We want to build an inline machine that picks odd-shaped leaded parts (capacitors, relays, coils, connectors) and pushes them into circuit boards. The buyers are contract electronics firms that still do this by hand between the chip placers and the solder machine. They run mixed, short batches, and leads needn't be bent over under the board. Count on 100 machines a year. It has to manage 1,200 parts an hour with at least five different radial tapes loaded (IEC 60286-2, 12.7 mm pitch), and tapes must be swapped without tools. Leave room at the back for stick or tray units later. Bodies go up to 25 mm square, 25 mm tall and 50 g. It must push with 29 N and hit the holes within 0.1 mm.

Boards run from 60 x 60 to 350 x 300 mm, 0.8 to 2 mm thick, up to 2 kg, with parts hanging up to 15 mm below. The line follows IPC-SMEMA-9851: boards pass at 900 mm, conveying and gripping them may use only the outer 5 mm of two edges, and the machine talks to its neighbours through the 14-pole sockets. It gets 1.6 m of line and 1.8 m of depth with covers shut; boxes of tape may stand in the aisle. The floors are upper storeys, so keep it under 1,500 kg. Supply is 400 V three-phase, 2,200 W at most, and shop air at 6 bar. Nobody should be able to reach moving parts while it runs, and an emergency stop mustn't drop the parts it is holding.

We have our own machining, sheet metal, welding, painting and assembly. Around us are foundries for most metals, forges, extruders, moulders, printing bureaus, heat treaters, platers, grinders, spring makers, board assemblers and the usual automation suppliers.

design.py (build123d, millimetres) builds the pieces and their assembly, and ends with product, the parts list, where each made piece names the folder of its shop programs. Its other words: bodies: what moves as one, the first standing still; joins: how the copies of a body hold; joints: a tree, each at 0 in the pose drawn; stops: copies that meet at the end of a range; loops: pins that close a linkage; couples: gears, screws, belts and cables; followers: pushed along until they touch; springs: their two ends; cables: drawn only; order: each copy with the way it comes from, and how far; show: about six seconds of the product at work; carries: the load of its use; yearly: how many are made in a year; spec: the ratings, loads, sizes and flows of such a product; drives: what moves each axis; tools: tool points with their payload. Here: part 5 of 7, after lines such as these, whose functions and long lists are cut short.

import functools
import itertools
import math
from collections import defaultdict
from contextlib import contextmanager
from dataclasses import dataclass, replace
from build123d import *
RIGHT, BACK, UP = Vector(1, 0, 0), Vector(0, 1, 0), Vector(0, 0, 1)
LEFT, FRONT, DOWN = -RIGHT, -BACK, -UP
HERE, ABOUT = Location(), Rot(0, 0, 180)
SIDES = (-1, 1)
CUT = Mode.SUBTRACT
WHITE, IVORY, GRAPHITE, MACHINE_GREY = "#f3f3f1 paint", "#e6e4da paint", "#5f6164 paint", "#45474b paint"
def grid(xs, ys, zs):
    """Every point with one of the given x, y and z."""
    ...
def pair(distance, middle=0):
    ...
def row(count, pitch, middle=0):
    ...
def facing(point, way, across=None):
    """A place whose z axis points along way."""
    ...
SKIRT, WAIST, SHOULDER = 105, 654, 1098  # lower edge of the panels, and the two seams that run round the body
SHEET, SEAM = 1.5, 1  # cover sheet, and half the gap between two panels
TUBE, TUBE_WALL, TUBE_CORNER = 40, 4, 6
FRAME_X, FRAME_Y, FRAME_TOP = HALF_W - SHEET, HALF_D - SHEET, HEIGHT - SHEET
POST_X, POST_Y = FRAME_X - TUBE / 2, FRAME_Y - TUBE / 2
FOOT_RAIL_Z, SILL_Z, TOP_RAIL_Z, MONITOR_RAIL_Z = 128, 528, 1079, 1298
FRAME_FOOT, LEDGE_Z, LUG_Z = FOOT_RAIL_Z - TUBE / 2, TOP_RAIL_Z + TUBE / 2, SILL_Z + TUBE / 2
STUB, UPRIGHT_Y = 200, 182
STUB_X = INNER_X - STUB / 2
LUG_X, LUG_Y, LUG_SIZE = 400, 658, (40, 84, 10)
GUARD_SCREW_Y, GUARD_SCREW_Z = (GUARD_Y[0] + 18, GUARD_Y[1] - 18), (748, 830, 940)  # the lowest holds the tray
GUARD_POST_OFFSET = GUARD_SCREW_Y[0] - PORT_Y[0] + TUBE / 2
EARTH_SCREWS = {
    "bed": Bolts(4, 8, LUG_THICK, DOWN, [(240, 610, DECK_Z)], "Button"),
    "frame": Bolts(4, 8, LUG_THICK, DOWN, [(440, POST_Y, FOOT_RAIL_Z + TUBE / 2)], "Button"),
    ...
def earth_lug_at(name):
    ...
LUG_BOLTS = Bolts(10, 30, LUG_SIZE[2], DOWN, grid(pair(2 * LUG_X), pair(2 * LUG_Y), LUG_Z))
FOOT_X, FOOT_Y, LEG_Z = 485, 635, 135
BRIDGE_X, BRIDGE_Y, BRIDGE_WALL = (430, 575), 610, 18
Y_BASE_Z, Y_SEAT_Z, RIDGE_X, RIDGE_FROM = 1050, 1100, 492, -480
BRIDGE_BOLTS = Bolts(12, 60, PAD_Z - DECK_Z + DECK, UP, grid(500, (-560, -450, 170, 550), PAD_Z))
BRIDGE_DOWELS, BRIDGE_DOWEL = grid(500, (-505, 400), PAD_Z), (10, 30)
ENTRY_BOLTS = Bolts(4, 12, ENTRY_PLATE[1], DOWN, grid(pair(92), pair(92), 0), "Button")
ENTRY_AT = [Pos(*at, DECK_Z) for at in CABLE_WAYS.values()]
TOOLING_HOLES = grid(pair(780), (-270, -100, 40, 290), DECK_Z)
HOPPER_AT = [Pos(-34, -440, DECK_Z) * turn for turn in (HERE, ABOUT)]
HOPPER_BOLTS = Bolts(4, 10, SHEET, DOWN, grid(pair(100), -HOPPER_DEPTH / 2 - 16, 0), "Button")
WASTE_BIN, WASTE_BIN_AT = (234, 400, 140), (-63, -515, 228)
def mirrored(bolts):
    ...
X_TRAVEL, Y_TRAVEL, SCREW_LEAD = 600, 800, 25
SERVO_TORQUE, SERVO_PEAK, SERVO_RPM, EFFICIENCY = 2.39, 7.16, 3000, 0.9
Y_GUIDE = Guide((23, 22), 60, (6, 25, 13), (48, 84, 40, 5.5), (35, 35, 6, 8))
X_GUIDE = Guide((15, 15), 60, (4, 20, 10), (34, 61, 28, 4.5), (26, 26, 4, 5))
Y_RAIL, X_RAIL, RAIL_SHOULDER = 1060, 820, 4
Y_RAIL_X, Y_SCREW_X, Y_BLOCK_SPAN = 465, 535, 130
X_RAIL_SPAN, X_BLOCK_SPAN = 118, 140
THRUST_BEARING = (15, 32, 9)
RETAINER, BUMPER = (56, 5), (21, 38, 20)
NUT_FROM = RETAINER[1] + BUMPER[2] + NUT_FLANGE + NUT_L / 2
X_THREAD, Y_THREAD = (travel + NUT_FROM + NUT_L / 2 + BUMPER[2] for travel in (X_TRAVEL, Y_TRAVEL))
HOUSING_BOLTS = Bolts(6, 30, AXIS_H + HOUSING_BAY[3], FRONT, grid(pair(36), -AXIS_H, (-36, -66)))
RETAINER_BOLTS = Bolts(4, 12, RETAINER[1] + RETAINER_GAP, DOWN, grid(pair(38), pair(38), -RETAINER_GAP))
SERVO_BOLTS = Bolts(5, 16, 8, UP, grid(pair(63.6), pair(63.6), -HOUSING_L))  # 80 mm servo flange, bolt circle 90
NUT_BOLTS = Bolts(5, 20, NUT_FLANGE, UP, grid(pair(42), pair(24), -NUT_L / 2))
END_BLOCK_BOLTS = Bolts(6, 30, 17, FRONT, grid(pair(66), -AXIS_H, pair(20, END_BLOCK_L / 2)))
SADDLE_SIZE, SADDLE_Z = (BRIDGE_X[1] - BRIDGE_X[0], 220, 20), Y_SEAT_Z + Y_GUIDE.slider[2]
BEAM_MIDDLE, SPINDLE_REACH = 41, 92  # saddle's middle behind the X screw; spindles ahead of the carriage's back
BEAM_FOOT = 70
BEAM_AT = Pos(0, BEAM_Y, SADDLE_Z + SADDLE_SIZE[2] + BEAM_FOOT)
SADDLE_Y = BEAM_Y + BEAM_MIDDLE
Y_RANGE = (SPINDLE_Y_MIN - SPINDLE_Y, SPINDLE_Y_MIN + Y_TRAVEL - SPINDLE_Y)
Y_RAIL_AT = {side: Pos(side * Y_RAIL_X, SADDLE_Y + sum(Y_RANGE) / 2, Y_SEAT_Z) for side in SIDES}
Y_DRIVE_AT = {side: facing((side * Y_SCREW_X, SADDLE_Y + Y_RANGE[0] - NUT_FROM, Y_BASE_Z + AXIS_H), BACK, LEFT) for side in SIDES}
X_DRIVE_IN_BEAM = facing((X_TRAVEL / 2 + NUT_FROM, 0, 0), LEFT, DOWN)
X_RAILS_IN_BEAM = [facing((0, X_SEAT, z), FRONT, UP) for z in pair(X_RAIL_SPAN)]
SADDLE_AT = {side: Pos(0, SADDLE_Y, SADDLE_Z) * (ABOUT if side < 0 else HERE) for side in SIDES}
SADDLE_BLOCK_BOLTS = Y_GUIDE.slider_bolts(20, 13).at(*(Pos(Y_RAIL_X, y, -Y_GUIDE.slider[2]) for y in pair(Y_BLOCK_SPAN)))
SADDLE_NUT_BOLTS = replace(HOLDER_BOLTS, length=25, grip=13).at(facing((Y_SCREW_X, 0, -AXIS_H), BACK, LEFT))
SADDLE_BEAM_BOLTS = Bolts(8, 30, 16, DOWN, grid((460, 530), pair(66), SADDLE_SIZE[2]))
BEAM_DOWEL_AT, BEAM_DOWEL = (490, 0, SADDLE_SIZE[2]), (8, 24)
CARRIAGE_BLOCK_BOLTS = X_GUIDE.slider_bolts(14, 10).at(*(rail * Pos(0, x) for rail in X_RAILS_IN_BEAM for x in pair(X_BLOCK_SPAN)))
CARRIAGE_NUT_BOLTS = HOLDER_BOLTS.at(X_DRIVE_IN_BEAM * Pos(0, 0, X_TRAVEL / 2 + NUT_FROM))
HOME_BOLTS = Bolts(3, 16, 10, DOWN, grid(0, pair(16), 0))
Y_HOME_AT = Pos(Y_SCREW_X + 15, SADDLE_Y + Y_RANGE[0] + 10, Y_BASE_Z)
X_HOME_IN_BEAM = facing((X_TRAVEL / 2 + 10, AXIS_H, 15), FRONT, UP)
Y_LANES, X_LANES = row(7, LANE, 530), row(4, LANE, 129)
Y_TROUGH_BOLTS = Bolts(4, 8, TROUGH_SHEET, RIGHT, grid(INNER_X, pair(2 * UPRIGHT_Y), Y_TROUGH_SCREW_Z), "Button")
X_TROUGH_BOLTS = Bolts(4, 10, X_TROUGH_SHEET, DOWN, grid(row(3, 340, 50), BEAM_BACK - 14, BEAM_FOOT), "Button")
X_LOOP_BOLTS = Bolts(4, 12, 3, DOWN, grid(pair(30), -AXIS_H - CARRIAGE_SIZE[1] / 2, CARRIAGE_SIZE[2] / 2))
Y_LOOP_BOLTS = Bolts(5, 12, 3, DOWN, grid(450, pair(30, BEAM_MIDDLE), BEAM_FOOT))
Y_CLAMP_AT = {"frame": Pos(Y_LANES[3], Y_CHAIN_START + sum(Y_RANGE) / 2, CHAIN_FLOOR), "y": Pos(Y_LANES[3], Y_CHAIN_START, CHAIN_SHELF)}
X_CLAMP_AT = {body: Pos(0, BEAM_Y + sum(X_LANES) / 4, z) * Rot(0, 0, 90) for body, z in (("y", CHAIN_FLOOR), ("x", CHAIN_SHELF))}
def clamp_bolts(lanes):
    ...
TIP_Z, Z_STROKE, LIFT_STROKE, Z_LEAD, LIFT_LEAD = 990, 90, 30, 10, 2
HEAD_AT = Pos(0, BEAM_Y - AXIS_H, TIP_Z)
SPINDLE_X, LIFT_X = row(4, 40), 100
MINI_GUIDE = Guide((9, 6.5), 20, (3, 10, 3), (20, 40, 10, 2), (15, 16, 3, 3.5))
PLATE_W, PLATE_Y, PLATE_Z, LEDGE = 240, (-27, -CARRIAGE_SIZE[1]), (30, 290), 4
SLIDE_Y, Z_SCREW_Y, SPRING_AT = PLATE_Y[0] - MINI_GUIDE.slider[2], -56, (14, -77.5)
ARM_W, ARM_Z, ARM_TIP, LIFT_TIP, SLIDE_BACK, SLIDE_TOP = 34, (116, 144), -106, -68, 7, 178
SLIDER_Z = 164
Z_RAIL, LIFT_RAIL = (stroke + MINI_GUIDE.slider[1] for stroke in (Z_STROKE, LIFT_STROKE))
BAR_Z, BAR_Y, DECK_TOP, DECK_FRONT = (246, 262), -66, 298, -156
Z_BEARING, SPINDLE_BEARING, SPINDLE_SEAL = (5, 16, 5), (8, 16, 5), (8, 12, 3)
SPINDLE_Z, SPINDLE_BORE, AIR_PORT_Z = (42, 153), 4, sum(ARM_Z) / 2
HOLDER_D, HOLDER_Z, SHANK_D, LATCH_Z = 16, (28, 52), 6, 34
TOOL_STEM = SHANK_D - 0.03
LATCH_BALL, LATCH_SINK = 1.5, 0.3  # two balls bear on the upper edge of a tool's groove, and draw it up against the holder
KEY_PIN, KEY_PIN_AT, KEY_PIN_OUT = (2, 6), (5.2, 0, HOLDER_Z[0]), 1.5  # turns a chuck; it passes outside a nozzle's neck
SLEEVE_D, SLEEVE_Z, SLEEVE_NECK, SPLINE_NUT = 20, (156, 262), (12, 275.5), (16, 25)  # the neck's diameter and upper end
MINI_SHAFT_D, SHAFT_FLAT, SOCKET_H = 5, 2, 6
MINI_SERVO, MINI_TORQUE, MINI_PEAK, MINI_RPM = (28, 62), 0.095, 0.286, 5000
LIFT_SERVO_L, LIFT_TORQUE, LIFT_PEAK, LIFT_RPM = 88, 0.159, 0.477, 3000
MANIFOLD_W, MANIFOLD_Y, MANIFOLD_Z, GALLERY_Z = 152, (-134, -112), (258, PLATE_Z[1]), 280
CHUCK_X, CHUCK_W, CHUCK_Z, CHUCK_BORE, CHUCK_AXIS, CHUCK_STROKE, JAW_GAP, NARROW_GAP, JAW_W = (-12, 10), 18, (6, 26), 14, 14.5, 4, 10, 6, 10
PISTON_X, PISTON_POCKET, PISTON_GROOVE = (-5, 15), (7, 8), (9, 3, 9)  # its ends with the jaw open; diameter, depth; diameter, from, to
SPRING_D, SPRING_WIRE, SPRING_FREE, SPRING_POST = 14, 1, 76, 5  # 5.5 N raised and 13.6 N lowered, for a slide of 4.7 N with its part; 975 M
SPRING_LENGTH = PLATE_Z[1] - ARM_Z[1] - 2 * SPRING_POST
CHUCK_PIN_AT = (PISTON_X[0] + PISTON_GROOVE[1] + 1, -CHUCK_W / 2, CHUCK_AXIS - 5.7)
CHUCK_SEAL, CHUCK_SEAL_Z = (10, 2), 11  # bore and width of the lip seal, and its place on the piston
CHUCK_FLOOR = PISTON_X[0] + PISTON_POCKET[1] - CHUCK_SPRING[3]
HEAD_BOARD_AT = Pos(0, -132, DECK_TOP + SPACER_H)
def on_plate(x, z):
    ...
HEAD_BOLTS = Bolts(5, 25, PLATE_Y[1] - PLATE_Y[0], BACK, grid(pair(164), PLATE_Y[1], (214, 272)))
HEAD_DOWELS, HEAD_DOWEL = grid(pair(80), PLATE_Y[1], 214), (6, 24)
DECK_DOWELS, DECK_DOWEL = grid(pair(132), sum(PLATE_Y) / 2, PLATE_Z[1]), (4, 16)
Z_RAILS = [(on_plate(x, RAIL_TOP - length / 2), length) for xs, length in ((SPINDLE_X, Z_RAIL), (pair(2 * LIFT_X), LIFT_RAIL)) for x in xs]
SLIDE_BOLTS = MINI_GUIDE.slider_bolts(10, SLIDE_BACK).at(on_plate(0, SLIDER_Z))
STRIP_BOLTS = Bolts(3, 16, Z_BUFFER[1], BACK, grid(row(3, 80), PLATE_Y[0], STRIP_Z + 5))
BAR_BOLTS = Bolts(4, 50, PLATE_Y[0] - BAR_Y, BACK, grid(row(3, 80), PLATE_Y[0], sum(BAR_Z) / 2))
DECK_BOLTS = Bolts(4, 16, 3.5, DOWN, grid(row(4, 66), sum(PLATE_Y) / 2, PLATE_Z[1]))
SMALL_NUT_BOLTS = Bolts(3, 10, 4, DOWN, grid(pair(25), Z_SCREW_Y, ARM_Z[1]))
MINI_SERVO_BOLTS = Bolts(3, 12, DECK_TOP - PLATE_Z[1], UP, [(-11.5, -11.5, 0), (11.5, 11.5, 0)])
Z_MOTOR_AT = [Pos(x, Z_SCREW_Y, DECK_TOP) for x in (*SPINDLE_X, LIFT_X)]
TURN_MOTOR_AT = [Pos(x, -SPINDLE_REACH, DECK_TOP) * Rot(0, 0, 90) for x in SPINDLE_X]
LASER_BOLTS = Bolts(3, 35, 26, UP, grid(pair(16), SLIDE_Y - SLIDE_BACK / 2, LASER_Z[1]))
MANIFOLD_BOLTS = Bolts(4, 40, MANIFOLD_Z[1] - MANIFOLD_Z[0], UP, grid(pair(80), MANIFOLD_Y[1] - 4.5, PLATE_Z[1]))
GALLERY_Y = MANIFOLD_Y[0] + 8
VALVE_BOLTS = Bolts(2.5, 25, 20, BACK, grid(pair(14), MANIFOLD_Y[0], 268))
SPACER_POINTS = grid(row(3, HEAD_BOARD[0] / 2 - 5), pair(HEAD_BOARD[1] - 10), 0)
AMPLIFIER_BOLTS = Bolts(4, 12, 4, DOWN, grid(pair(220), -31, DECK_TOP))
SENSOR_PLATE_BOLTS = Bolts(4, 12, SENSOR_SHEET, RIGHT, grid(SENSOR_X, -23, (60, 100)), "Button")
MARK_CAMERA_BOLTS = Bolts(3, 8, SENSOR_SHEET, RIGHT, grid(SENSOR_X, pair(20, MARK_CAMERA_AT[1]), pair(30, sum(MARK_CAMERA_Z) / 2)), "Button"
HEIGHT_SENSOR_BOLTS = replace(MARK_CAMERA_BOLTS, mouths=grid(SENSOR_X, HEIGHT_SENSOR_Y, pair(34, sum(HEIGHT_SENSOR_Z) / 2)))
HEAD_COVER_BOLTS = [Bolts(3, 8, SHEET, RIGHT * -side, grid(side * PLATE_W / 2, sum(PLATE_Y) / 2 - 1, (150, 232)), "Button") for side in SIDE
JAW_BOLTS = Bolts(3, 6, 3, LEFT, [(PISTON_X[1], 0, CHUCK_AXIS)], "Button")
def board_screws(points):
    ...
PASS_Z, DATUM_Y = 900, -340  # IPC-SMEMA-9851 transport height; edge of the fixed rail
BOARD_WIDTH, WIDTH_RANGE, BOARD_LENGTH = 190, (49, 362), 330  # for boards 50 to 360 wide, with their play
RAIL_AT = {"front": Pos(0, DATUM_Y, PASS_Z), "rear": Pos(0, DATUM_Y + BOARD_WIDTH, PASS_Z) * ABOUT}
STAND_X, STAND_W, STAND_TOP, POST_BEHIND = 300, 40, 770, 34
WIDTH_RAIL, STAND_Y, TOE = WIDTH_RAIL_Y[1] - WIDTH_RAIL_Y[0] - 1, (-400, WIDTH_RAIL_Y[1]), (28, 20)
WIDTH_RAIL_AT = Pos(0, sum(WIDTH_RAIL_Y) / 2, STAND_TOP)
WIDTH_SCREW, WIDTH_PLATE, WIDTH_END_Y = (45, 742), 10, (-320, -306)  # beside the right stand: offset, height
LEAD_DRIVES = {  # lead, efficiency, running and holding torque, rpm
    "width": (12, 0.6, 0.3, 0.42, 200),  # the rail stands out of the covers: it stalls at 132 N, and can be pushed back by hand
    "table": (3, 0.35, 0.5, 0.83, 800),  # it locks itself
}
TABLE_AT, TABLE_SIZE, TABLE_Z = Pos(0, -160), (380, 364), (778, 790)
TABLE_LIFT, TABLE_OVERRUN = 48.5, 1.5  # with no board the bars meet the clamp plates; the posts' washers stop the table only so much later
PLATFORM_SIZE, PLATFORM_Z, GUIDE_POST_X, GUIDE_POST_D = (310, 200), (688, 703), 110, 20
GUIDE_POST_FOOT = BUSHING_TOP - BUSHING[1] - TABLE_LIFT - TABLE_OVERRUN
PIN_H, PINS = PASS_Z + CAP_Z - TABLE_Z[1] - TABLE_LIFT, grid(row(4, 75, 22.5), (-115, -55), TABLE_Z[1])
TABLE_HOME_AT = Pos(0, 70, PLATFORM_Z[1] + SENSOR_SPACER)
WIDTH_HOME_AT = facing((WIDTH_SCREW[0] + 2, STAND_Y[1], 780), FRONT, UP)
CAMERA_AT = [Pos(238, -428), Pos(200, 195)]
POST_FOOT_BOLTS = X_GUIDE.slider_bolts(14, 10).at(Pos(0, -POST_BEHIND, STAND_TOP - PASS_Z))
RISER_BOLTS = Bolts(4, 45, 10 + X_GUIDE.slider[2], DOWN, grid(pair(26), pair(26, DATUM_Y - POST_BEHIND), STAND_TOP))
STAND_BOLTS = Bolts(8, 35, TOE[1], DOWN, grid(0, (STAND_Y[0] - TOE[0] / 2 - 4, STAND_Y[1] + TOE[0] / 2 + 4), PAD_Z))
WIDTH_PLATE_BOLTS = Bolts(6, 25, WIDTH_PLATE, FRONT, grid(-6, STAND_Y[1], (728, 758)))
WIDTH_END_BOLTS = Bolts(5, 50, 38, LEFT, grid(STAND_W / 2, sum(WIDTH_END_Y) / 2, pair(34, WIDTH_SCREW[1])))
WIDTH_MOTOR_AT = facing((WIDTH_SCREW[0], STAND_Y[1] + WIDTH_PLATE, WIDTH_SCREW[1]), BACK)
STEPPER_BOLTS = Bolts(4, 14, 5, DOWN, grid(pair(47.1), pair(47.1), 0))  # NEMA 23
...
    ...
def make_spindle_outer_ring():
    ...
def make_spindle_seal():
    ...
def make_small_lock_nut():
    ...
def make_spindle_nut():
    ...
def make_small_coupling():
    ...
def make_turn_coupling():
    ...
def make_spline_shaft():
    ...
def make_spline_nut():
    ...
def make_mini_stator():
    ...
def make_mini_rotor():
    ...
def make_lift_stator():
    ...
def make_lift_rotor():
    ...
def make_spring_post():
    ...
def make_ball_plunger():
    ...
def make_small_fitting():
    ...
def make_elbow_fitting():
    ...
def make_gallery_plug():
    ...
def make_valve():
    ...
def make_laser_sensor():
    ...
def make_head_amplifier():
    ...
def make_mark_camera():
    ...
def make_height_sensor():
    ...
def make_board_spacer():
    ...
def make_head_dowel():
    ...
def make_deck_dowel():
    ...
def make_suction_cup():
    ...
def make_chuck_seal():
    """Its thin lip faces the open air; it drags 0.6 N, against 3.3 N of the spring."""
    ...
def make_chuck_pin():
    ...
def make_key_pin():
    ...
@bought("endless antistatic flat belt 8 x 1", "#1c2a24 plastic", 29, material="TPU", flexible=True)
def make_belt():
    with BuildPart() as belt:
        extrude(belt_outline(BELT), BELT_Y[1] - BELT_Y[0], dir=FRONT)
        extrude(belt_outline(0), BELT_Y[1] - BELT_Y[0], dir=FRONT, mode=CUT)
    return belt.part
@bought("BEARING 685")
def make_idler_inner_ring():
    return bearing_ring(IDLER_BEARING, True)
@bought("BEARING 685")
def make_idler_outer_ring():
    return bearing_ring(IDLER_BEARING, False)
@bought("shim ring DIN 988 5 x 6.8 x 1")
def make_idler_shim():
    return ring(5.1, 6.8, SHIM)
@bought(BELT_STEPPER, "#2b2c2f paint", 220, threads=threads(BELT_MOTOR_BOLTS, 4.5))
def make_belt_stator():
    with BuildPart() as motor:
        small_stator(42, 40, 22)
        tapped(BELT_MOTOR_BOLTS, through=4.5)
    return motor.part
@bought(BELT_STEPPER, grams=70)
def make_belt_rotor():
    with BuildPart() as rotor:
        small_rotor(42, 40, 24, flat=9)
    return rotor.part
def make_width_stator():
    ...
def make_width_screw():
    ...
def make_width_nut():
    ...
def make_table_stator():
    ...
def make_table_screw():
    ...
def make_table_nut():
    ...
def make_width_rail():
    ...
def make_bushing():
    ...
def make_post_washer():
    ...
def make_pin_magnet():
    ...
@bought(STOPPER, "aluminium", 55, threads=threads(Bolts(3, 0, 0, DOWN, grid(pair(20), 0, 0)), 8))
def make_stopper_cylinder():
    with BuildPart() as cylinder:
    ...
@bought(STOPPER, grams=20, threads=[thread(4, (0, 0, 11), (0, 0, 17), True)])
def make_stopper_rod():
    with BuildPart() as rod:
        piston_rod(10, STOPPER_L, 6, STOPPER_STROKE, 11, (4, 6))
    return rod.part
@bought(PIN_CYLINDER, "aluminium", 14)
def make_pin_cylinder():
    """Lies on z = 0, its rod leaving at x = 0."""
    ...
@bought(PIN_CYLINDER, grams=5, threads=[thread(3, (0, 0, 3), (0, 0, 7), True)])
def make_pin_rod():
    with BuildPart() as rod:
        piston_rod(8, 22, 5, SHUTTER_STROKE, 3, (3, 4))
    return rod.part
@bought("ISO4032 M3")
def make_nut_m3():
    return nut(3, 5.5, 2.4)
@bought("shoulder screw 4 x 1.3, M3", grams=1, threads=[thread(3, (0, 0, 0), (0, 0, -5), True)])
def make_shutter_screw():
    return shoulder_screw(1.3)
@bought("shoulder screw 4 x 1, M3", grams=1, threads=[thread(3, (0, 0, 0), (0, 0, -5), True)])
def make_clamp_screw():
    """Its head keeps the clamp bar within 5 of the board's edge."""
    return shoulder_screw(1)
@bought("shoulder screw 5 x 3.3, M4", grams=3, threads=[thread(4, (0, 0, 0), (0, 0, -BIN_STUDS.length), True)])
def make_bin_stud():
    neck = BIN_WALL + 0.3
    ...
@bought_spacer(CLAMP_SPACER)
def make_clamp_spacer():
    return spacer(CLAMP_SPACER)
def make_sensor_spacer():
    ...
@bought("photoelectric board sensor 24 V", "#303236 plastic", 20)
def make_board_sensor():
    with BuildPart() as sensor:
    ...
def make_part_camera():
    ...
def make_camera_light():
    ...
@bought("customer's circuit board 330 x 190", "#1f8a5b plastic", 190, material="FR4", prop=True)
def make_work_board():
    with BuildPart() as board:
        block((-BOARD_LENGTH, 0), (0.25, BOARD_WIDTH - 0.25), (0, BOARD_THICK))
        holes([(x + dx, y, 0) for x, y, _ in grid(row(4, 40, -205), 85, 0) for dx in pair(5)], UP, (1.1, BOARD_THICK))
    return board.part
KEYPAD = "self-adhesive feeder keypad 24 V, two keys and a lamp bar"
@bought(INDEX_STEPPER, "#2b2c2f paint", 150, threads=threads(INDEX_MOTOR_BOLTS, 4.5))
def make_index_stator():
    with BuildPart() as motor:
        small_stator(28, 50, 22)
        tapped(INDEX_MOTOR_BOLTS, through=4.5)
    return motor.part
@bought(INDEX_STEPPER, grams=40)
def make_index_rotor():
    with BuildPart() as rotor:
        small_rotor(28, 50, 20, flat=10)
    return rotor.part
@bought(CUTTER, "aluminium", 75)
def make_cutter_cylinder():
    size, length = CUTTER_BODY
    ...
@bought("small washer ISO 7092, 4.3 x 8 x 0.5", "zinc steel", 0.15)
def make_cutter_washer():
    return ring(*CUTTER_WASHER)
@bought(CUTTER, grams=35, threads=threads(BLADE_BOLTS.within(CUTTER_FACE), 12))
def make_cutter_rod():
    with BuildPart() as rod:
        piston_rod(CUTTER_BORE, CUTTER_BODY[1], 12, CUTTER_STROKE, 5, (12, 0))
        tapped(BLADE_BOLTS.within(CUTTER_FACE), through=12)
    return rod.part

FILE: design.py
@bought(KEYPAD, "#67696c plastic", 30)
def make_keypad():
    with BuildPart() as pad:
        block(70, (-3, 0), KEYPAD_Z, round_along=Axis.Y, radius=2)
        block(70, (-1, 0), (LAMP_BAR_Z[0], KEYPAD_Z[0] + 3))
    return pad.part


@bought(KEYPAD, "#3f7a68 plastic", 10)
def make_lamp_bar():
    with BuildPart() as bar:
        block(70, (-4, -1), LAMP_BAR_Z)
    return bar.part


def key(x, high):
    with BuildPart() as piece:
        turned((17, 0), (17, high - 1.5), (14, high), at=facing((x, -3, KEY_Z), FRONT))
    return piece.part


@bought(KEYPAD, "#26272a plastic", 2)
def make_black_key():
    return key(-1, 2)


@bought(KEYPAD, "white plastic", 2)
def make_white_key():
    return key(19, 5)


@bought("ISO2338 8x20")
def make_feeder_dowel():
    return dowel(*FEEDER_DOWEL)


@bought("grooved locating pin 8 x 30, hardened", grams=11)
def make_latch_pin():
    """A plunger's ball bears on the groove's far edge, and draws the feeder against the locating bar."""
    (d, pressed, free), root = LATCH_PIN, LATCH_PIN[0] - 1.6
    edge = FEEDER_BALL_Y + math.sqrt(FEEDER_BALL_SINK * (FEEDER_BALL - FEEDER_BALL_SINK))
    with BuildPart() as pin:
        turned((d - 1, -pressed), (d, 1 - pressed), (d, 0), (LATCH_NOSE, 0), (LATCH_NOSE, edge - FEEDER_BALL), (root, edge - FEEDER_BALL), (root, edge),
               (LATCH_NOSE, edge), (LATCH_NOSE, free - 3), (d - 2.5, free))
    return pin.part


@bought("ball plunger M6x14, 11 to 18 N, with locking patch", grams=2, threads=[thread(6, (0, 0, 1), (0, 0, 15), True)])
def make_latch_plunger():
    with BuildPart() as plunger:
        turned((6, 1), (6, 15))
        with Locations((0, 0, FEEDER_BALL / 2)):
            Sphere(FEEDER_BALL / 2)
        hexagon(3, 12, 15, CUT)
    return plunger.part


def plug_tongue(x, play, mode):
    (width, high, length), face = PLUG_TONGUE, FEEDER_BASE[1]
    block(pair(width + play, x), (face, face + length + play), pair(high + play, sum(PLUG_Z) / 2), mode, Axis.Y, 2)


@bought("floating docking plug, 16 poles 24 V 2 A and one air way", "#303236 plastic", 25, material="PA6")
def make_docking_plug():
    """Two of its poles are bridged, and close the safety controller's loop through all six places."""
    _, face, foot = FEEDER_BASE
    with BuildPart() as plug:
        block(PLUG_W, (face - PLUG_L, face), (foot, PLUG_Z[1]))
        block(PLUG_W + 18, (face - PLUG_L, face), (foot, foot + PLUG_BOLTS.grip))
        plug_tongue(0, 0, Mode.ADD)
        chamfer(plug.faces().sort_by(Axis.Y)[-1].edges(), 1)
        clearance(PLUG_BOLTS)
    return plug.part


@bought("feeder terminal: six docking sockets, stepper drivers and valves, 24 V 5 A", "#8d9096 paint", 1300)
def make_socket_bar():
    with BuildPart() as bar:
        block(ROW_L, TERMINAL_Y, (0, TERMINAL_H))
        for x in FEEDER_X:
            block(pair(PLUG_W, x), (FEEDER_BASE[1] + 0.5, TERMINAL_Y[0]), PLUG_Z)
            plug_tongue(x, 0.4, CUT)
        clearance(SOCKET_BAR_BOLTS, sunk=TERMINAL_H - SOCKET_BAR_BOLTS.grip)
    return bar.part


@bought("shelf bin 400 x 234 x 140", "#2b2c2f plastic", 650, material="PP")
def make_waste_bin():
    (width, length, high), wall = WASTE_BIN, 2.5
    with BuildPart() as bin_:
        block(width, length, (0, high), round_along=Axis.Z, radius=10)
        block(width - 2 * wall, length - 2 * wall, (wall, high), CUT, Axis.Z, 10 - wall)
        block(90, (-length, wall - length / 2), (high - 45, high - 20), CUT, Axis.Y, 10)  # hand hole
    return bin_.part


# ---------------------------------------------------------------- bought electrics
def unit(name, fins=0):
    width, depth, high = UNITS[name][0]
    with BuildPart() as case:
        block(width, depth, (0, high), round_along=Axis.Z, radius=2)
        block(max(width - 6, 16), depth + 2 * UNIT_FOOT[0], (0, UNIT_FOOT[1]))
        block(12, depth - 6, (high, high + SOCKET_H))  # sockets
        for y in row(fins, 14):
            block((width / 2 - 6, width / 2), pair(7, y), (15, high - 15), CUT)
        clearance(unit_bolts(name))
    return case.part


@bought("circuit breaker, three poles 400 V 10 A", "#d8d8d2 plastic", 360)
def make_breaker():
    return unit("breaker")


@bought("three-phase transformer 2.2 kVA, 200-415 V to 200 V, with thermal fuse", "#55585c paint", 27000)
def make_transformer():
    return unit("transformer", 7)


@bought("contactor, three poles 18 A, with mirror contact, coil 24 V", "#44464a plastic", 370)
def make_contactor():
    return unit("contactor")


@bought("safety controller, 32 inputs, six outputs, manual reset, 24 V 3 W", "#e2b100 plastic", 330)
def make_safety_relay():
    return unit("safety relay")


@bought("AC servo amplifier 750 W, 200 V, 5.8 A, 17 A peak, dynamic brake, safe torque off and safely limited speed", "#303236 plastic", 1400)
def make_servo_amplifier():
    return unit("amplifier", 9)


@bought("power supply 200 V to 24 V 480 W", "aluminium", 1300)
def make_supply_24():
    return unit("supply 24", 11)


@bought("power supply 200 V to 48 V 480 W", "aluminium", 1300)
def make_supply_48():
    return unit("supply 48", 11)


@bought("electronic fuse block 24 V, eight channels of 1 to 10 A", "#d8d8d2 plastic", 400)
def make_fuse_block():
    return unit("fuses")


@bought("DC backup unit 24 V 240 W with sealed lead battery and fuse", "#303236 paint", 6500)
def make_backup_unit():
    return unit("backup")


@bought("control rack 24 V 120 W: processor, position and image boards", "#8d9096 paint", 8500)
def make_computer():
    return unit("computer", 13)


@bought("four-axis stepper driver with home inputs, two- and five-phase, 24 V 2 A an axis", "#303236 paint", 900)
def make_stepper_driver():
    return unit("stepper driver", 9)


@bought("dry vacuum pump 200 V 200 W, 80 kPa, 60 L/min, with thermal cut-out, on rubber mounts", "#55585c paint", 8500)
def make_vacuum_pump():
    return unit("pump", 11)


@bought("filter regulator 0.5 MPa with shut-off and vent, and pressure switch", "#d8d8d2 paint", 900)
def make_air_regulator():
    return unit("regulator")


@bought("safety exhaust valve 3/2, two monitored channels, 24 V 4 W", "#e2b100 paint", 950)
def make_dump_valve():
    return unit("dump valve")


@bought("block of two solenoid valves 3/2, 24 V 1 W", "#d8d8d2 paint", 200)
def make_valve_block():
    return unit("valve block")


@bought("earth bar, eight clamps", "brass", 250)
def make_earth_bar():
    return unit("earth bar")


# ---------------------------------------------------------------- where each copy stands, and the order of assembly
PLACES, BODIES, ORDER = defaultdict(list), {"frame": []}, []
JOINS, JOINTS, STOPS, COUPLES, FOLLOWERS, LOOPS, SPRINGS, DRIVES, TOOLS = [], [], [], [], [], [], [], [], []
bench = [ORDER]

def copy_of(piece, place, body="frame"):
    name = NAMES.get(piece, piece)
    PLACES[name].append(place)
    BODIES.setdefault(body, []).append(copy := f"{name}-{len(PLACES[name])}")
    return copy


def step(copies, *moves, **more):
    """One step of assembly; the moves lead from the copies' place outward."""
    way = {"path": [tuple(m) for m in moves]} if len(moves) > 1 else {"from": tuple(moves[0].normalized()), "travel": moves[0].length}
    bench[-1].append({"put": list(copies), **way, **more})


def put(piece, place, *moves, on="frame"):
    """Fits one copy, or several at a list of places."""
    copies = [copy_of(piece, p, on) for p in (place if isinstance(place, list) else [place])]
    step(copies, *moves)
    return copies if isinstance(place, list) else copies[0]


def put_unit(parts, *moves):
    """Fits the parts (piece, place, body) of one bought unit together."""
    step(copies := [copy_of(*part) for part in parts], *moves)
    return copies


def screw(*patterns, at=HERE, on="frame", then=()):
    """Screws in the gantry, the head, the conveyor and the feeders are set with medium thread lock."""
    copies = []
    for bolts in (pattern.at(at) for pattern in patterns):
        name = f"{bolts.head} screw M{bolts.d}x{bolts.length}"
        PIECES[name] = {"bought": f"{'ISO4762' if bolts.head == 'Cap' else 'ISO7380'} M{bolts.d}x{bolts.length}",
                        "finish": {"Cap": "blackened steel", "Button": "zinc steel", "Cover": WHITE}[bolts.head]}
        copies += put(name, [facing(p, -bolts.way) for p in bolts.seats], -bolts.way * (bolts.length + 2), *then, on=on)
    return copies


@contextmanager
def built_aside(name, *moves):
    """What is fitted inside is built on the bench, and then goes on as one."""
    bench.append([])
    yield
    ORDER.append({"group": name, "steps": bench.pop()})
    step([f"@{name}"], *moves)


def way_of(place, way):
    return (place * Pos(way)).position - place.position


def join(first, second, how):
    JOINS.extend([copy, second, how] for copy in (first if isinstance(first, list) else [first]))


def joint(name, kind, on, place, axis, span=None, **more):
    """A joint that moves the body of the same name."""
    JOINTS.append({"name": name, "type": kind, "on": on, "moves": name, "at": tuple(place.position), "axis": tuple(axis), **({"range": span} if span else {}), **more})


def stop(name, value, first, second):
    STOPS.append({"joint": name, "at": value, "between": [first, second]})


def lock_nuts(bolts, on="frame"):
    put(make_lock_nut_m4, [facing(p, bolts.way) for p in bolts.mouths], bolts.way * 15, on=on)


def fit_earth(name, on="frame"):
    """A ring terminal on a screw of its own: in a tapped hole, or through a panel under a lock nut."""
    bolts = EARTH_SCREWS[name]
    if bolts.head == "Cover":
        screw(bolts, on=on)
    put(make_earth_lug, earth_lug_at(name), way_of(earth_lug_at(name), UP) * 15, on=on)
    if bolts.head == "Cover":
        lock_nuts(bolts, on)
    else:
        screw(bolts, on=on)


def clinch(bolts, panel, at=HERE, on="frame"):
    """Presses a clinch nut into the back of the panel behind each screw."""
    bolts = bolts.at(at)
    join(put(make_clinch_nut, [facing(Vector(p) + bolts.way * SHEET, bolts.way) for p in bolts.mouths], bolts.way * 6, on=on), panel, "press")


# Bed and bridges
bed = put(make_bed, HERE, UP * 100)
for k, (x, y, _) in enumerate(grid(pair(2 * FOOT_X), pair(2 * FOOT_Y), 0)):
    with built_aside(f"foot {k + 1}", DOWN * 60):
        put(make_foot, Pos(x, y), DOWN * 60)
        put(make_foot_nut, Pos(x, y, LEG_Z - 18), UP * 80)
for side, piece in ((-1, make_left_bridge), (1, make_right_bridge)):
    for pin, (x, y, z) in zip((make_bridge_dowel, make_diamond_pin), BRIDGE_DOWELS):
        join(put(pin, Pos(side * x, y, z - 16), UP * 30), bed, "press")
    put(piece, HERE, UP * 60)
    screw(BRIDGE_BOLTS if side > 0 else mirrored(BRIDGE_BOLTS))
fit_earth("bed")
join(put(make_hole_plug, [Pos(p) for p in TOOLING_HOLES], UP * 30), bed, "press")
put(make_entry_plate, ENTRY_AT, UP * 30)
screw(ENTRY_BOLTS.at(*ENTRY_AT))
for at in HOPPER_AT:
    put(make_hopper_half, at, way_of(at, FRONT) * 80)
    screw(HOPPER_BOLTS, at=at)


# Gantry
def fit_bearing(rings, place, fixed, turning, way):
    """Returns the inner and the outer ring."""
    return put_unit([(rings[0], place, turning), (rings[1], place, fixed)], way)


def fit_screw_drive(name, axis, place, screw_piece, nut_piece, length, nut_at, fixed, moving, ratio):
    """One servo, coupling, ball screw and its bearings; returns what the stops and the drive name."""
    along, up = way_of(place, UP), way_of(place, BACK)
    thrust, width = (make_thrust_inner_ring, make_thrust_outer_ring), THRUST_BEARING[2]
    put(make_motor_housing, place, up * 100, on=fixed)
    screw(HOUSING_BOLTS, at=place, on=fixed)
    nut_place = place * Pos(0, 0, nut_at)
    with built_aside(name, along * 60, up * 120):
        shaft, ball_nut_copy = put_unit([(screw_piece, place, name), (nut_piece, nut_place, moving)], up * 60)
        holder = put(make_nut_holder, nut_place, along * (length - nut_at + 40), on=moving)
        screw(NUT_BOLTS, at=nut_place, on=moving)
        near = put(make_bumper, place * Pos(0, 0, RETAINER[1]), -along * 90, on=fixed)
        join(near, put(make_retainer, place, -along * 70, on=fixed), "glue")
        for k in (1, 2):
            join(fit_bearing(thrust, place * Pos(0, 0, -k * width), fixed, name, -along * 60)[0], shaft, "press")
    screw(RETAINER_BOLTS, at=place, on=fixed)
    put(make_lock_nut, place * Pos(0, 0, -2 * width), -along * 90, on=name)
    far = put(make_bumper, place * Pos(0, 0, length - BUMPER[2]), along * 45, on=fixed)
    join(fit_bearing((make_end_inner_ring, make_end_outer_ring), place * Pos(0, 0, length + 3), fixed, name, along * 30)[0], shaft, "press")
    join(far, put(make_end_block, place * Pos(0, 0, length), along * 30, on=fixed), "glue")
    screw(END_BLOCK_BOLTS, at=place * Pos(0, 0, length), on=fixed)
    disc = put(make_disc_coupling, place * Pos(0, 0, -73), -along * 60, on=name)
    stator, rotor = put_unit([(make_servo_stator, place, fixed), (make_servo_rotor, place, name)], -along * 50)
    screw(SERVO_BOLTS, at=place, on=fixed)
    join([shaft, rotor], disc, "clamp")
    joint(name, "hinge", fixed, place, along)
    COUPLES.append({"follows": name, "drive": axis, "ratio": ratio, "between": [shaft, ball_nut_copy], "unit": True})
    return (ball_nut_copy, near), (holder, far), [stator, rotor]


def fit_cable_clamp(piece, lanes, at, body):
    put(piece, at, UP * 20, on=body)
    screw(clamp_bolts(lanes), at=at, on=body)


def fit_home_sensor(at, on="frame", travel=30):
    put(make_home_sensor, at, way_of(at, UP) * travel, on=on)
    screw(HOME_BOLTS, at=at, on=on)


def thrust_of(torque, lead):
    return round(2 * math.pi * torque * EFFICIENCY / lead * 1000)


def screw_drive(name, by, torque, peak, rpm, lead, **more):
    DRIVES.append({"joint": name, "by": by, "rated": thrust_of(torque, lead), "peak": thrust_of(peak, lead), "speed": round(rpm * lead / 60), **more})


joint("y", "slide", "frame", Pos(0, SADDLE_Y, SADDLE_Z), BACK, Y_RANGE)
joint("x", "slide", "y", BEAM_AT, RIGHT, pair(X_TRAVEL))
for side, name in ((-1, "left y screw"), (1, "right y screw")):
    put(make_y_rail, Y_RAIL_AT[side], UP * 40)
    screw(Y_GUIDE.rail_bolts(Y_RAIL), at=Y_RAIL_AT[side])
    for y in pair(Y_BLOCK_SPAN, SADDLE_Y):
        put(make_y_block, Pos(side * Y_RAIL_X, y, Y_SEAT_Z), BACK * (BRIDGE_Y + 60 - y), on="y")
    near, far, motor = fit_screw_drive(name, "y", Y_DRIVE_AT[side], make_y_screw, make_y_nut, Y_THREAD, NUT_FROM - Y_RANGE[0], "frame", "y", -360 / SCREW_LEAD)
    stop("y", Y_RANGE[0], *near)
    stop("y", Y_RANGE[1], *far)
    screw_drive("y", motor, SERVO_TORQUE, SERVO_PEAK, SERVO_RPM, SCREW_LEAD)
fit_home_sensor(Y_HOME_AT)


# Support table, conveyor stands and cameras
def lead_screw_drive(name, by, shaft, nut_copy, ratio):
    lead, efficiency, *torques, rpm = LEAD_DRIVES[name]
    rated, peak = (round(2000 * math.pi * torque * efficiency / lead) for torque in torques)
    DRIVES.append({"joint": name, "by": by, "rated": rated, "peak": peak, "speed": rpm * lead / 60})
    COUPLES.append({"follows": f"{name} screw", "drive": name, "ratio": ratio * 360 / lead, "between": [shaft, nut_copy], "unit": True})


def air_drive(name, cylinder, rod, bore, stroke):
    """At 0.5 MPa, less what the cylinder's own return spring and seals take."""
    force = round(0.5 * math.pi * bore ** 2 / 4 - 0.8 * bore)
    DRIVES.append({"joint": name, "by": [cylinder, rod], "rated": force, "peak": force, "speed": 200})
    for end in (0, stroke):
        stop(name, end, rod, cylinder)


put(make_pillar, [TABLE_AT * Pos(p) for p in PILLAR_BOLTS.mouths], UP * 30)
with built_aside("platform", UP * 150):
    put(make_table_platform, TABLE_AT, UP * 30)
    motor = put_unit([(make_table_stator, TABLE_AT * TABLE_MOTOR_AT, "frame"), (make_table_screw, TABLE_AT * TABLE_MOTOR_AT, "table screw"), (make_table_nut, TABLE_AT * TABLE_NUT_AT, "table")], DOWN * 160)
    screw(STEPPER_BOLTS, at=TABLE_AT * TABLE_MOTOR_AT)
    for x in pair(2 * GUIDE_POST_X):
        at = TABLE_AT * Pos(x)
        bushing = put(make_bushing, at, UP * 90)
        screw(BUSHING_BOLTS, at=at)
        post = put(make_guide_post, at, UP * 140, on="table")
        put(make_post_washer, at * Pos(0, 0, GUIDE_POST_FOOT - POST_END_BOLTS.grip), DOWN * 10, on="table")
        screw(POST_END_BOLTS, at=at, on="table")
    put(make_sensor_spacer, [TABLE_AT * TABLE_HOME_AT * Pos(p) for p in HOME_BOLTS.mouths], UP * 12)
    fit_home_sensor(TABLE_AT * TABLE_HOME_AT)
screw(PILLAR_BOLTS, at=TABLE_AT)
table = put(make_support_table, TABLE_AT, UP * 70, on="table")
screw(POST_TOP_BOLTS.at(Pos(-GUIDE_POST_X), Pos(GUIDE_POST_X)), LEAD_NUT_BOLTS.at(TABLE_NUT_AT), at=TABLE_AT, on="table")
for k, p in enumerate(PINS, 1):
    with built_aside(f"support pin {k}", UP * 20):
        pin = put(make_support_pin, TABLE_AT * Pos(p), UP * 20, on="table")
        join(magnet := put(make_pin_magnet, TABLE_AT * Pos(p), DOWN * 10, on="table"), pin, "glue")
    join(magnet, table, "magnet")
joint("table", "slide", "frame", TABLE_AT * Pos(0, 0, TABLE_Z[0]), UP, (0, TABLE_LIFT))
joint("table screw", "hinge", "frame", TABLE_AT * TABLE_MOTOR_AT, UP)
lead_screw_drive("table", motor[:2], *motor[1:], -1)
stop("table", 0, post, bushing)

for side in SIDES:
    at = Pos(side * STAND_X)
    put(make_conveyor_stand, at, UP * 40)
    screw(STAND_BOLTS, at=at)
    put(make_width_rail, at * WIDTH_RAIL_AT, UP * 30)
    screw(X_GUIDE.rail_bolts(WIDTH_RAIL), at=at * WIDTH_RAIL_AT)
    slider = put(make_x_block, at * Pos(0, DATUM_Y + BOARD_WIDTH + POST_BEHIND, STAND_TOP), BACK * 250, on="width")
    riser = put(make_post_riser, at, UP * 30)
    put(make_rail_post, at * RAIL_AT["front"], UP * 30)
    screw(RISER_BOLTS, at=at)
    put(make_rail_post, at * RAIL_AT["rear"], UP * 30, on="width")
    screw(POST_FOOT_BOLTS, at=at * RAIL_AT["rear"], on="width")
with built_aside("width drive", BACK * 30, UP * 100):
    motor_plate = put(make_width_motor_plate, at, UP * 30)
    fit_home_sensor(at * WIDTH_HOME_AT)
    motor = put_unit([(make_width_stator, at * WIDTH_MOTOR_AT, "frame"), (make_width_screw, at * WIDTH_MOTOR_AT, "width screw"), (make_width_nut, RAIL_AT["rear"] * WIDTH_NUT_AT, "width")], BACK * 420)
    screw(STEPPER_BOLTS, at=at * WIDTH_MOTOR_AT)
    put(make_width_nut_arm, RAIL_AT["rear"], FRONT * 230, on="width")
    screw(LEAD_NUT_BOLTS, at=RAIL_AT["rear"] * WIDTH_NUT_AT, on="width")
screw(WIDTH_PLATE_BOLTS, at=at)
inner, _ = fit_bearing((make_spindle_inner_ring, make_spindle_outer_ring), at * facing((WIDTH_SCREW[0], WIDTH_END_Y[1], WIDTH_SCREW[1]), FRONT), "frame", "width screw", FRONT * 10)
join(inner, motor[1], "press")
put(make_width_end_block, at, FRONT * 20)
screw(WIDTH_END_BOLTS, at=at)
joint("width", "slide", "frame", RAIL_AT["rear"], BACK, tuple(width - BOARD_WIDTH for width in WIDTH_RANGE))
joint("width screw", "hinge", "frame", at * WIDTH_MOTOR_AT, BACK)
lead_screw_drive("width", motor[:2], *motor[1:], -1)
stop("width", WIDTH_RANGE[0] - BOARD_WIDTH, slider, riser)
stop("width", WIDTH_RANGE[1] - BOARD_WIDTH, slider, motor_plate)
for k, at in enumerate(CAMERA_AT, 1):
    put(make_camera_stand, at, UP * 30)
    screw(CAMERA_FOOT_BOLTS, at=at)
    put_unit([(make_part_camera, at, "frame"), (make_camera_light, at, "frame")], UP * 30)
    screw(CAMERA_BOLTS, at=at)


for side in SIDES:
    with built_aside(f"saddle {side + 2}", UP * 40):
        saddle = put(make_saddle, SADDLE_AT[side], UP * 40, on="y")
        join(put(make_beam_dowel, SADDLE_AT[side] * Pos(BEAM_DOWEL_AT) * Pos(0, 0, -BEAM_DOWEL[1] / 2), UP * 20, on="y"), saddle, "press")
    screw(SADDLE_BLOCK_BOLTS, SADDLE_NUT_BOLTS, at=SADDLE_AT[side], on="y")
with built_aside("beam", UP * 100):
    put(make_beam, BEAM_AT, UP * 100, on="y")
    fit_home_sensor(BEAM_AT * X_HOME_IN_BEAM, "y", 90)
    put(make_x_trough, BEAM_AT, UP * 40, on="y")
    screw(X_TROUGH_BOLTS, at=BEAM_AT, on="y")
    fit_cable_clamp(make_x_cable_clamp, X_LANES, X_CLAMP_AT["y"], "y")
    for rail in X_RAILS_IN_BEAM:
        put(make_x_rail, BEAM_AT * rail, FRONT * 40, on="y")
        screw(X_GUIDE.rail_bolts(X_RAIL), at=BEAM_AT * rail, on="y")
        for x in pair(X_BLOCK_SPAN):
            put(make_x_block, BEAM_AT * Pos(x) * rail, RIGHT * math.copysign(X_RAIL / 2, x), on="x")
for side in SIDES:
    screw(SADDLE_BEAM_BOLTS, at=SADDLE_AT[side], on="y", then=[UP * 2 * BEAM_FOOT])
near, far, motor = fit_screw_drive("x screw", "x", BEAM_AT * X_DRIVE_IN_BEAM, make_x_screw, make_x_nut, X_THREAD, NUT_FROM + X_TRAVEL / 2, "y", "x", 360 / SCREW_LEAD)
stop("x", X_TRAVEL / 2, *near)
stop("x", -X_TRAVEL / 2, *far)
screw_drive("x", motor, SERVO_TORQUE, SERVO_PEAK, SERVO_RPM, SCREW_LEAD)
carriage = put(make_carriage, BEAM_AT, FRONT * 40, on="x")
screw(CARRIAGE_BLOCK_BOLTS, CARRIAGE_NUT_BOLTS, at=BEAM_AT, on="x")
put(make_y_loop_bracket, BEAM_AT, UP * 40, on="y")
screw(Y_LOOP_BOLTS, at=BEAM_AT, on="y")
put(make_x_loop_bracket, BEAM_AT, UP * 40, on="x")
screw(X_LOOP_BOLTS, at=BEAM_AT, on="x")
fit_cable_clamp(make_x_cable_clamp, X_LANES, X_CLAMP_AT["x"], "x")
fit_cable_clamp(make_y_cable_clamp, Y_LANES, Y_CLAMP_AT["y"], "y")


# Head
def fit_board(piece, place, points, on="frame"):
    put(make_board_spacer, [place * Pos(p) for p in points], UP * 12, on=on)
    put(piece, place, UP * 30, on=on)
    screw(board_screws(points), at=place, on=on)


def press_on(shaft, *bearing):
    """Presses a bearing on the shaft by its inner ring; returns the outer one."""
    inner, outer = fit_bearing(*bearing)
    join(inner, shaft, "press")
    return outer


def fit_chuck(axis_at, spindle, jaw_piece):
    """Chucks are pushed into their holders by hand; nozzles come from the changer."""
    jaw = f"{spindle} jaw"
    with built_aside(f"{spindle} chuck", DOWN * 15):
        body = put(make_chuck_body, axis_at, DOWN * 20, on=spindle)
        join(put(make_chuck_shank, axis_at, UP * 10, on=spindle), body, "glue")
        seat, face, pocket = (axis_at * facing((x, 0, CHUCK_AXIS), RIGHT) for x in (CHUCK_FLOOR, PISTON_X[0], PISTON_X[0] + PISTON_POCKET[1]))
        spring = put(make_chuck_spring, seat, RIGHT * 30, on=spindle)
        with built_aside(f"{spindle} piston", RIGHT * 20):
            piston = put(make_chuck_piston, face, RIGHT * 20, on=jaw)
            put(make_chuck_seal, face * Pos(0, 0, CHUCK_SEAL_Z), RIGHT * 10, on=jaw)
        pin = put(make_chuck_pin, axis_at * facing(CHUCK_PIN_AT, BACK), FRONT * 20, on=spindle)
        join(pin, body, "press")
        put(jaw_piece, axis_at, RIGHT * 25, on=jaw)
        screw(JAW_BOLTS, at=axis_at, on=jaw)
    joint(jaw, "slide", spindle, face, LEFT, (0, CHUCK_STROKE))
    for end in (0, CHUCK_STROKE):
        stop(jaw, end, piston, pin)
    SPRINGS.append({"copy": spring, "from": [spindle, tuple(seat.position)], "to": [jaw, tuple(pocket.position)]})
    DRIVES.append({"joint": jaw, "by": [body, piston], "rated": 5.3, "peak": 6.8, "speed": 100})  # 70 and 80 kPa of vacuum, less spring and seal


SLIDES = [*(f"z{k}" for k in range(1, 5)), "laser lift"]
Z_RINGS, SPINDLE_RINGS = (make_z_inner_ring, make_z_outer_ring), (make_spindle_inner_ring, make_spindle_outer_ring)
join(put(make_head_dowel, [HEAD_AT * facing(Vector(p) + FRONT * 10, BACK) for p in HEAD_DOWELS], FRONT * 20, on="x"), carriage, "press")

with built_aside("head", FRONT * 60):
    head_plate = put(make_head_plate, HEAD_AT, UP * 50, on="x")
    join(put(make_deck_dowel, [HEAD_AT * Pos(x, y, z - 9) for x, y, z in DECK_DOWELS], UP * 15, on="x"), head_plate, "press")
    sliders = []
    for (place, length), body in zip(Z_RAILS, [*SLIDES, SLIDES[-1]]):
        put(make_z_rail if length == Z_RAIL else make_lift_rail, HEAD_AT * place, FRONT * 20, on="x")
        screw(MINI_GUIDE.rail_bolts(length), at=HEAD_AT * place, on="x")
        sliders.append(put(make_mini_block, HEAD_AT * on_plate(place.position.X, SLIDER_Z), UP * 45, on=body))
    with built_aside("top stop", FRONT * 20):
        strip = put(make_stop_strip, HEAD_AT, FRONT * 20, on="x")
        z_buffer = put(make_z_buffer, HEAD_AT, DOWN * 10, on="x")
        join(z_buffer, strip, "glue")
    screw(STRIP_BOLTS, at=HEAD_AT, on="x")
    put(make_laser_hanger, HEAD_AT * Pos(-LIFT_X), FRONT * 20, on="laser lift")
    screw(SLIDE_BOLTS, at=HEAD_AT * Pos(-LIFT_X), on="laser lift")
    z_screws, lower_rings, turn_couplings = [], [], []
    for k, (slide, x) in enumerate(zip(SLIDES, (*SPINDLE_X, LIFT_X)), 1):
        at, lift = HEAD_AT * Pos(x), x == LIFT_X
        bracket = put(make_lift_bracket if lift else make_z_bracket, at, FRONT * 30, on=slide)
        screw(SLIDE_BOLTS, at=at, on=slide)
        parts = (make_lift_screw, make_lift_nut) if lift else (make_z_screw, make_z_nut)
        with built_aside(f"{slide} screw", UP * 130):
            shaft, ball_nut_copy = put_unit([(parts[0], at * Pos(0, Z_SCREW_Y), f"{slide} screw"), (parts[1], at * Pos(0, Z_SCREW_Y), slide)], UP * 30)
            lower_rings.append(press_on(shaft, Z_RINGS, at * Pos(0, Z_SCREW_Y, BAR_Z[0]), "x", f"{slide} screw", UP * 35))
        screw(SMALL_NUT_BOLTS, at=at, on=slide)
        z_screws.append(shaft)
        stroke, lead = (LIFT_STROKE, LIFT_LEAD) if lift else (Z_STROKE, Z_LEAD)
        joint(slide, "slide", "x", at * Pos(0, SLIDE_Y, SLIDER_Z), DOWN, (0, stroke))
        joint(f"{slide} screw", "hinge", "x", at * Pos(0, Z_SCREW_Y, BAR_Z[0]), UP)
        COUPLES.append({"follows": f"{slide} screw", "drive": slide, "ratio": 360 / lead, "between": [shaft, ball_nut_copy], "unit": True})
        stop(slide, 0, sliders[k - 1], z_buffer)
        stop(slide, stroke, sliders[k - 1], head_plate)
        if lift:
            break
        turn, axis_at = f"turn{k}", at * Pos(0, -SPINDLE_REACH)
        width = SPINDLE_BEARING[2]
        for way, z in ((DOWN, ARM_Z[0] + width + 1), (UP, ARM_Z[1] - width - 1 - SPINDLE_SEAL[2])):
            join(put(make_spindle_seal, axis_at * Pos(0, 0, z), way * 15, on=slide), bracket, "press")
        with built_aside(f"{turn} spindle", DOWN * 45):
            spindle = put(make_spindle, axis_at, DOWN * 45, on=turn)
            join(press_on(spindle, SPINDLE_RINGS, axis_at * Pos(0, 0, ARM_Z[0]), slide, turn, UP * 45), bracket, "glue")
        join(press_on(spindle, SPINDLE_RINGS, axis_at * Pos(0, 0, ARM_Z[1] - width), slide, turn, UP * 20), bracket, "glue")
        put(make_spindle_nut, axis_at * Pos(0, 0, ARM_Z[1]), UP * 15, on=turn)
        spline_shaft, spline_nut = put_unit([(make_spline_shaft, axis_at, turn), (make_spline_nut, axis_at, f"{turn} sleeve")], UP * 15)
        sleeve = put(make_spline_sleeve, axis_at, UP * 125, on=f"{turn} sleeve")
        join(spline_nut, sleeve, "glue")
        turn_couplings.append(put(make_turn_coupling, axis_at * Pos(0, 0, SLEEVE_Z[1] + 1), UP * 15, on=f"{turn} sleeve"))
        join(sleeve, turn_couplings[-1], "clamp")
        with built_aside(f"{turn} holder", DOWN * 15):
            holder = put(make_tool_holder, axis_at, DOWN * 15, on=turn)
            join(put(make_key_pin, axis_at * Pos(KEY_PIN_AT) * Pos(0, 0, -KEY_PIN_OUT), DOWN * 10, on=turn), holder, "press")
        join(holder, spindle, "glue")
        if k == 1:
            put(make_nozzle, axis_at, DOWN * 15, on=turn)
        elif k == 3:
            with built_aside("pad nozzle", DOWN * 15):
                pad_nozzle = put(make_pad_nozzle, axis_at, DOWN * 15, on=turn)
                join(put(make_suction_cup, axis_at, DOWN * 10, on=turn), pad_nozzle, "press")
        else:
            fit_chuck(axis_at, turn, make_chuck_jaw if k == 2 else make_narrow_jaw)
        for way in (FRONT, BACK):
            put(make_ball_plunger, axis_at * facing(way * (TOOL_STEM / 2 - LATCH_SINK) + UP * LATCH_Z, way), way * 8, on=turn)
        put(make_small_fitting, at * facing((0, ARM_TIP, AIR_PORT_Z), FRONT), FRONT * 10, on=slide)
        put(make_spring_post, at * Pos(*SPRING_AT, ARM_Z[1]), UP * 10, on=slide)
        joint(turn, "hinge", slide, axis_at, UP, pair(360))
        joint(f"{turn} sleeve", "hinge", "x", axis_at * Pos(0, 0, SLEEVE_Z[0]), UP)
        LOOPS.append({"between": [turn, f"{turn} sleeve"], "type": "slot", "at": tuple((axis_at * Pos(3.5, 0, SLEEVE_Z[0] + 12)).position), "axis": tuple(RIGHT), "along": tuple(UP)})
        TOOLS.append({"on": holder, "at": tuple(axis_at.position), "payload_kg": 0.05})
    bar = put(make_bearing_bar, HEAD_AT, UP * 40, on="x")
    join(lower_rings, bar, "glue")
    screw(BAR_BOLTS, at=HEAD_AT, on="x")
    couplings = []
    for slide, shaft, motor_at in zip(SLIDES, z_screws, Z_MOTOR_AT):
        join(press_on(shaft, Z_RINGS, HEAD_AT * motor_at * Pos(0, 0, BAR_Z[1] - Z_BEARING[2] - DECK_TOP), "x", f"{slide} screw", UP * 25), bar, "glue")
        put(make_small_lock_nut, HEAD_AT * motor_at * Pos(0, 0, BAR_Z[1] - DECK_TOP), UP * 20, on=f"{slide} screw")
        couplings.append(put(make_small_coupling, HEAD_AT * motor_at * Pos(0, 0, -30), UP * 15, on=f"{slide} screw"))
    with built_aside("motor deck", UP * 30):
        put(make_motor_deck, HEAD_AT, UP * 30, on="x")
        for slide, shaft, disc, motor_at in zip(SLIDES, z_screws, couplings, Z_MOTOR_AT):
            lift = slide == SLIDES[-1]
            parts = (make_lift_stator, make_lift_rotor) if lift else (make_mini_stator, make_mini_rotor)
            motor = put_unit([(parts[0], HEAD_AT * motor_at, "x"), (parts[1], HEAD_AT * motor_at, f"{slide} screw")], UP * 25)
            screw(MINI_SERVO_BOLTS, at=HEAD_AT * motor_at, on="x")
            join([shaft, motor[1]], disc, "clamp")
            screw_drive(slide, motor, *((LIFT_TORQUE, LIFT_PEAK, LIFT_RPM, LIFT_LEAD) if lift else (MINI_TORQUE, MINI_PEAK, MINI_RPM, Z_LEAD)), brake=lift)
        for k, (x, disc, motor_at) in enumerate(zip(SPINDLE_X, turn_couplings, TURN_MOTOR_AT), 1):
            motor = put_unit([(make_mini_stator, HEAD_AT * motor_at, "x"), (make_mini_rotor, HEAD_AT * motor_at, f"turn{k} sleeve")], UP * 25)
            screw(MINI_SERVO_BOLTS, at=HEAD_AT * motor_at, on="x")
            join(motor[1], disc, "clamp")
            DRIVES.append({"joint": f"turn{k}", "by": motor, "rated": MINI_TORQUE, "peak": MINI_PEAK, "speed": 1800})
            put(make_spring_post, HEAD_AT * facing((x + SPRING_AT[0], SPRING_AT[1], PLATE_Z[1]), DOWN), DOWN * 10, on="x")
    screw(DECK_BOLTS, at=HEAD_AT, on="x")
    for k, x in enumerate(SPINDLE_X, 1):
        hook = HEAD_AT * Pos(x + SPRING_AT[0], SPRING_AT[1], ARM_Z[1] + SPRING_POST)
        spring = put(make_lift_spring, hook, RIGHT * 6, FRONT * 50, on="x")
        SPRINGS.append({"copy": spring, "from": [f"z{k}", tuple(hook.position)], "to": ["x", tuple(hook.position + UP * SPRING_LENGTH)]})
    put(make_laser_sensor, HEAD_AT, DOWN * 40, on="laser lift")
    screw(LASER_BOLTS.at(Pos(-LIFT_X), Pos(LIFT_X)), at=HEAD_AT, on="laser lift")
    with built_aside("sensors", LEFT * 50):
        put(make_sensor_plate, HEAD_AT, LEFT * 20, on="x")
        for piece, bolts in ((make_mark_camera, MARK_CAMERA_BOLTS), (make_height_sensor, HEIGHT_SENSOR_BOLTS)):
            put(piece, HEAD_AT, RIGHT * 20, on="x")
            screw(bolts, at=HEAD_AT, on="x")
    screw(SENSOR_PLATE_BOLTS, at=HEAD_AT, on="x")
    for piece, bolts, way in ((make_head_amplifier, AMPLIFIER_BOLTS, UP), (make_manifold, MANIFOLD_BOLTS, DOWN)):
        put(piece, HEAD_AT, way * 70, on="x")
        screw(bolts, at=HEAD_AT, on="x")
    put(make_valve, [HEAD_AT * Pos(x) for x in SPINDLE_X], FRONT * 30, on="x")
    screw(VALVE_BOLTS.at(*(Pos(x) for x in SPINDLE_X)), at=HEAD_AT, on="x")
    put(make_small_fitting, [HEAD_AT * facing((x, GALLERY_Y, MANIFOLD_Z[0]), DOWN) for x in SPINDLE_X], DOWN * 10, on="x")
    fit_board(make_head_board, HEAD_AT * HEAD_BOARD_AT, SPACER_POINTS, "x")
screw(HEAD_BOLTS, at=HEAD_AT, on="x")
for side, piece in ((-1, make_elbow_fitting), (1, make_gallery_plug)):
    put(piece, HEAD_AT * facing((side * MANIFOLD_W / 2, GALLERY_Y, GALLERY_Z), RIGHT * side, UP), RIGHT * side * 10, on="x")
put(make_head_cover, HEAD_AT, FRONT * 160, on="x")
screw(*HEAD_COVER_BOLTS, at=HEAD_AT, on="x")


# Cover frame: MIG welded on the bench, then lowered over the gantry
def weld_in(piece, place, way, *others):
    copy = put(piece, place, way * 60)
    for other in others:
        join(copy, other, "weld")
    return copy


with built_aside("cover frame", UP * 1400):
    posts, top_rails, cross = {}, {}, {}
    for side, post_piece in ((-1, make_left_post), (1, make_right_post)):
        for end in SIDES:
            posts[side, end] = put(post_piece, Pos(side * POST_X, end * POST_Y), UP * 50)
        _, waist_rail, top_rails[side] = (weld_in(piece, Pos(side * POST_X, 0, z) * (ABOUT if side > 0 else HERE), RIGHT * side, posts[side, -1], posts[side, 1])
                                          for piece, z in ((make_foot_side_rail, FOOT_RAIL_Z), (make_waist_side_rail, WAIST), (make_top_side_rail, TOP_RAIL_Z)))
        for piece, y in zip((make_guard_post, make_tray_post), GUARD_SCREW_Y):
            weld_in(piece, Pos(side * POST_X, y - GUARD_POST_OFFSET), RIGHT * side, waist_rail, *[top_rails[side]] * (piece is make_guard_post))
    for end in SIDES:
        cross[end] = [weld_in(piece, Pos(0, end * POST_Y, z) * (ABOUT if end > 0 else HERE), BACK * end, posts[-1, end], posts[1, end])
                      for piece, z in ((make_foot_cross_rail, FOOT_RAIL_Z), (make_sill, SILL_Z))]
    rear_rail = weld_in(make_rear_rail, Pos(0, POST_Y, TOP_RAIL_Z), BACK, posts[-1, 1], posts[1, 1])
    stubs = [weld_in(make_stub, Pos(side * STUB_X, end * POST_Y, z) * (ABOUT if end > 0 else HERE), BACK * end, posts[side, end])
             for side, end, z in ((-1, -1, TOP_RAIL_Z), *grid(SIDES, SIDES, WAIST), *grid(1, SIDES, MONITOR_RAIL_Z))]
    for end in SIDES:
        uprights = [weld_in(make_upright, Pos(side * POST_X, end * UPRIGHT_Y) * (ABOUT if side > 0 else HERE), UP, top_rails[side]) for side in SIDES]
        roof_beam = weld_in(make_roof_beam, Pos(0, end * UPRIGHT_Y, FRAME_TOP - TUBE / 2), UP, *uprights)
        if end < 0:
            weld_in(make_tower_plate, HERE, FRONT, roof_beam)
        for side in SIDES:
            weld_in(make_frame_lug, Pos(side * LUG_X, end * LUG_Y, LUG_Z) * (HERE if end > 0 else ABOUT), UP * 0.5, cross[end][1])
screw(LUG_BOLTS)
for name in ("frame", "front roof", "rear roof"):
    fit_earth(name)


with built_aside("trough", UP * 50, BACK * 1200):
    put(make_y_trough, HERE, UP * 30)
    fit_cable_clamp(make_y_cable_clamp, Y_LANES, Y_CLAMP_AT["frame"], "frame")
screw(Y_TROUGH_BOLTS, then=[UP * 30, FRONT * 100])
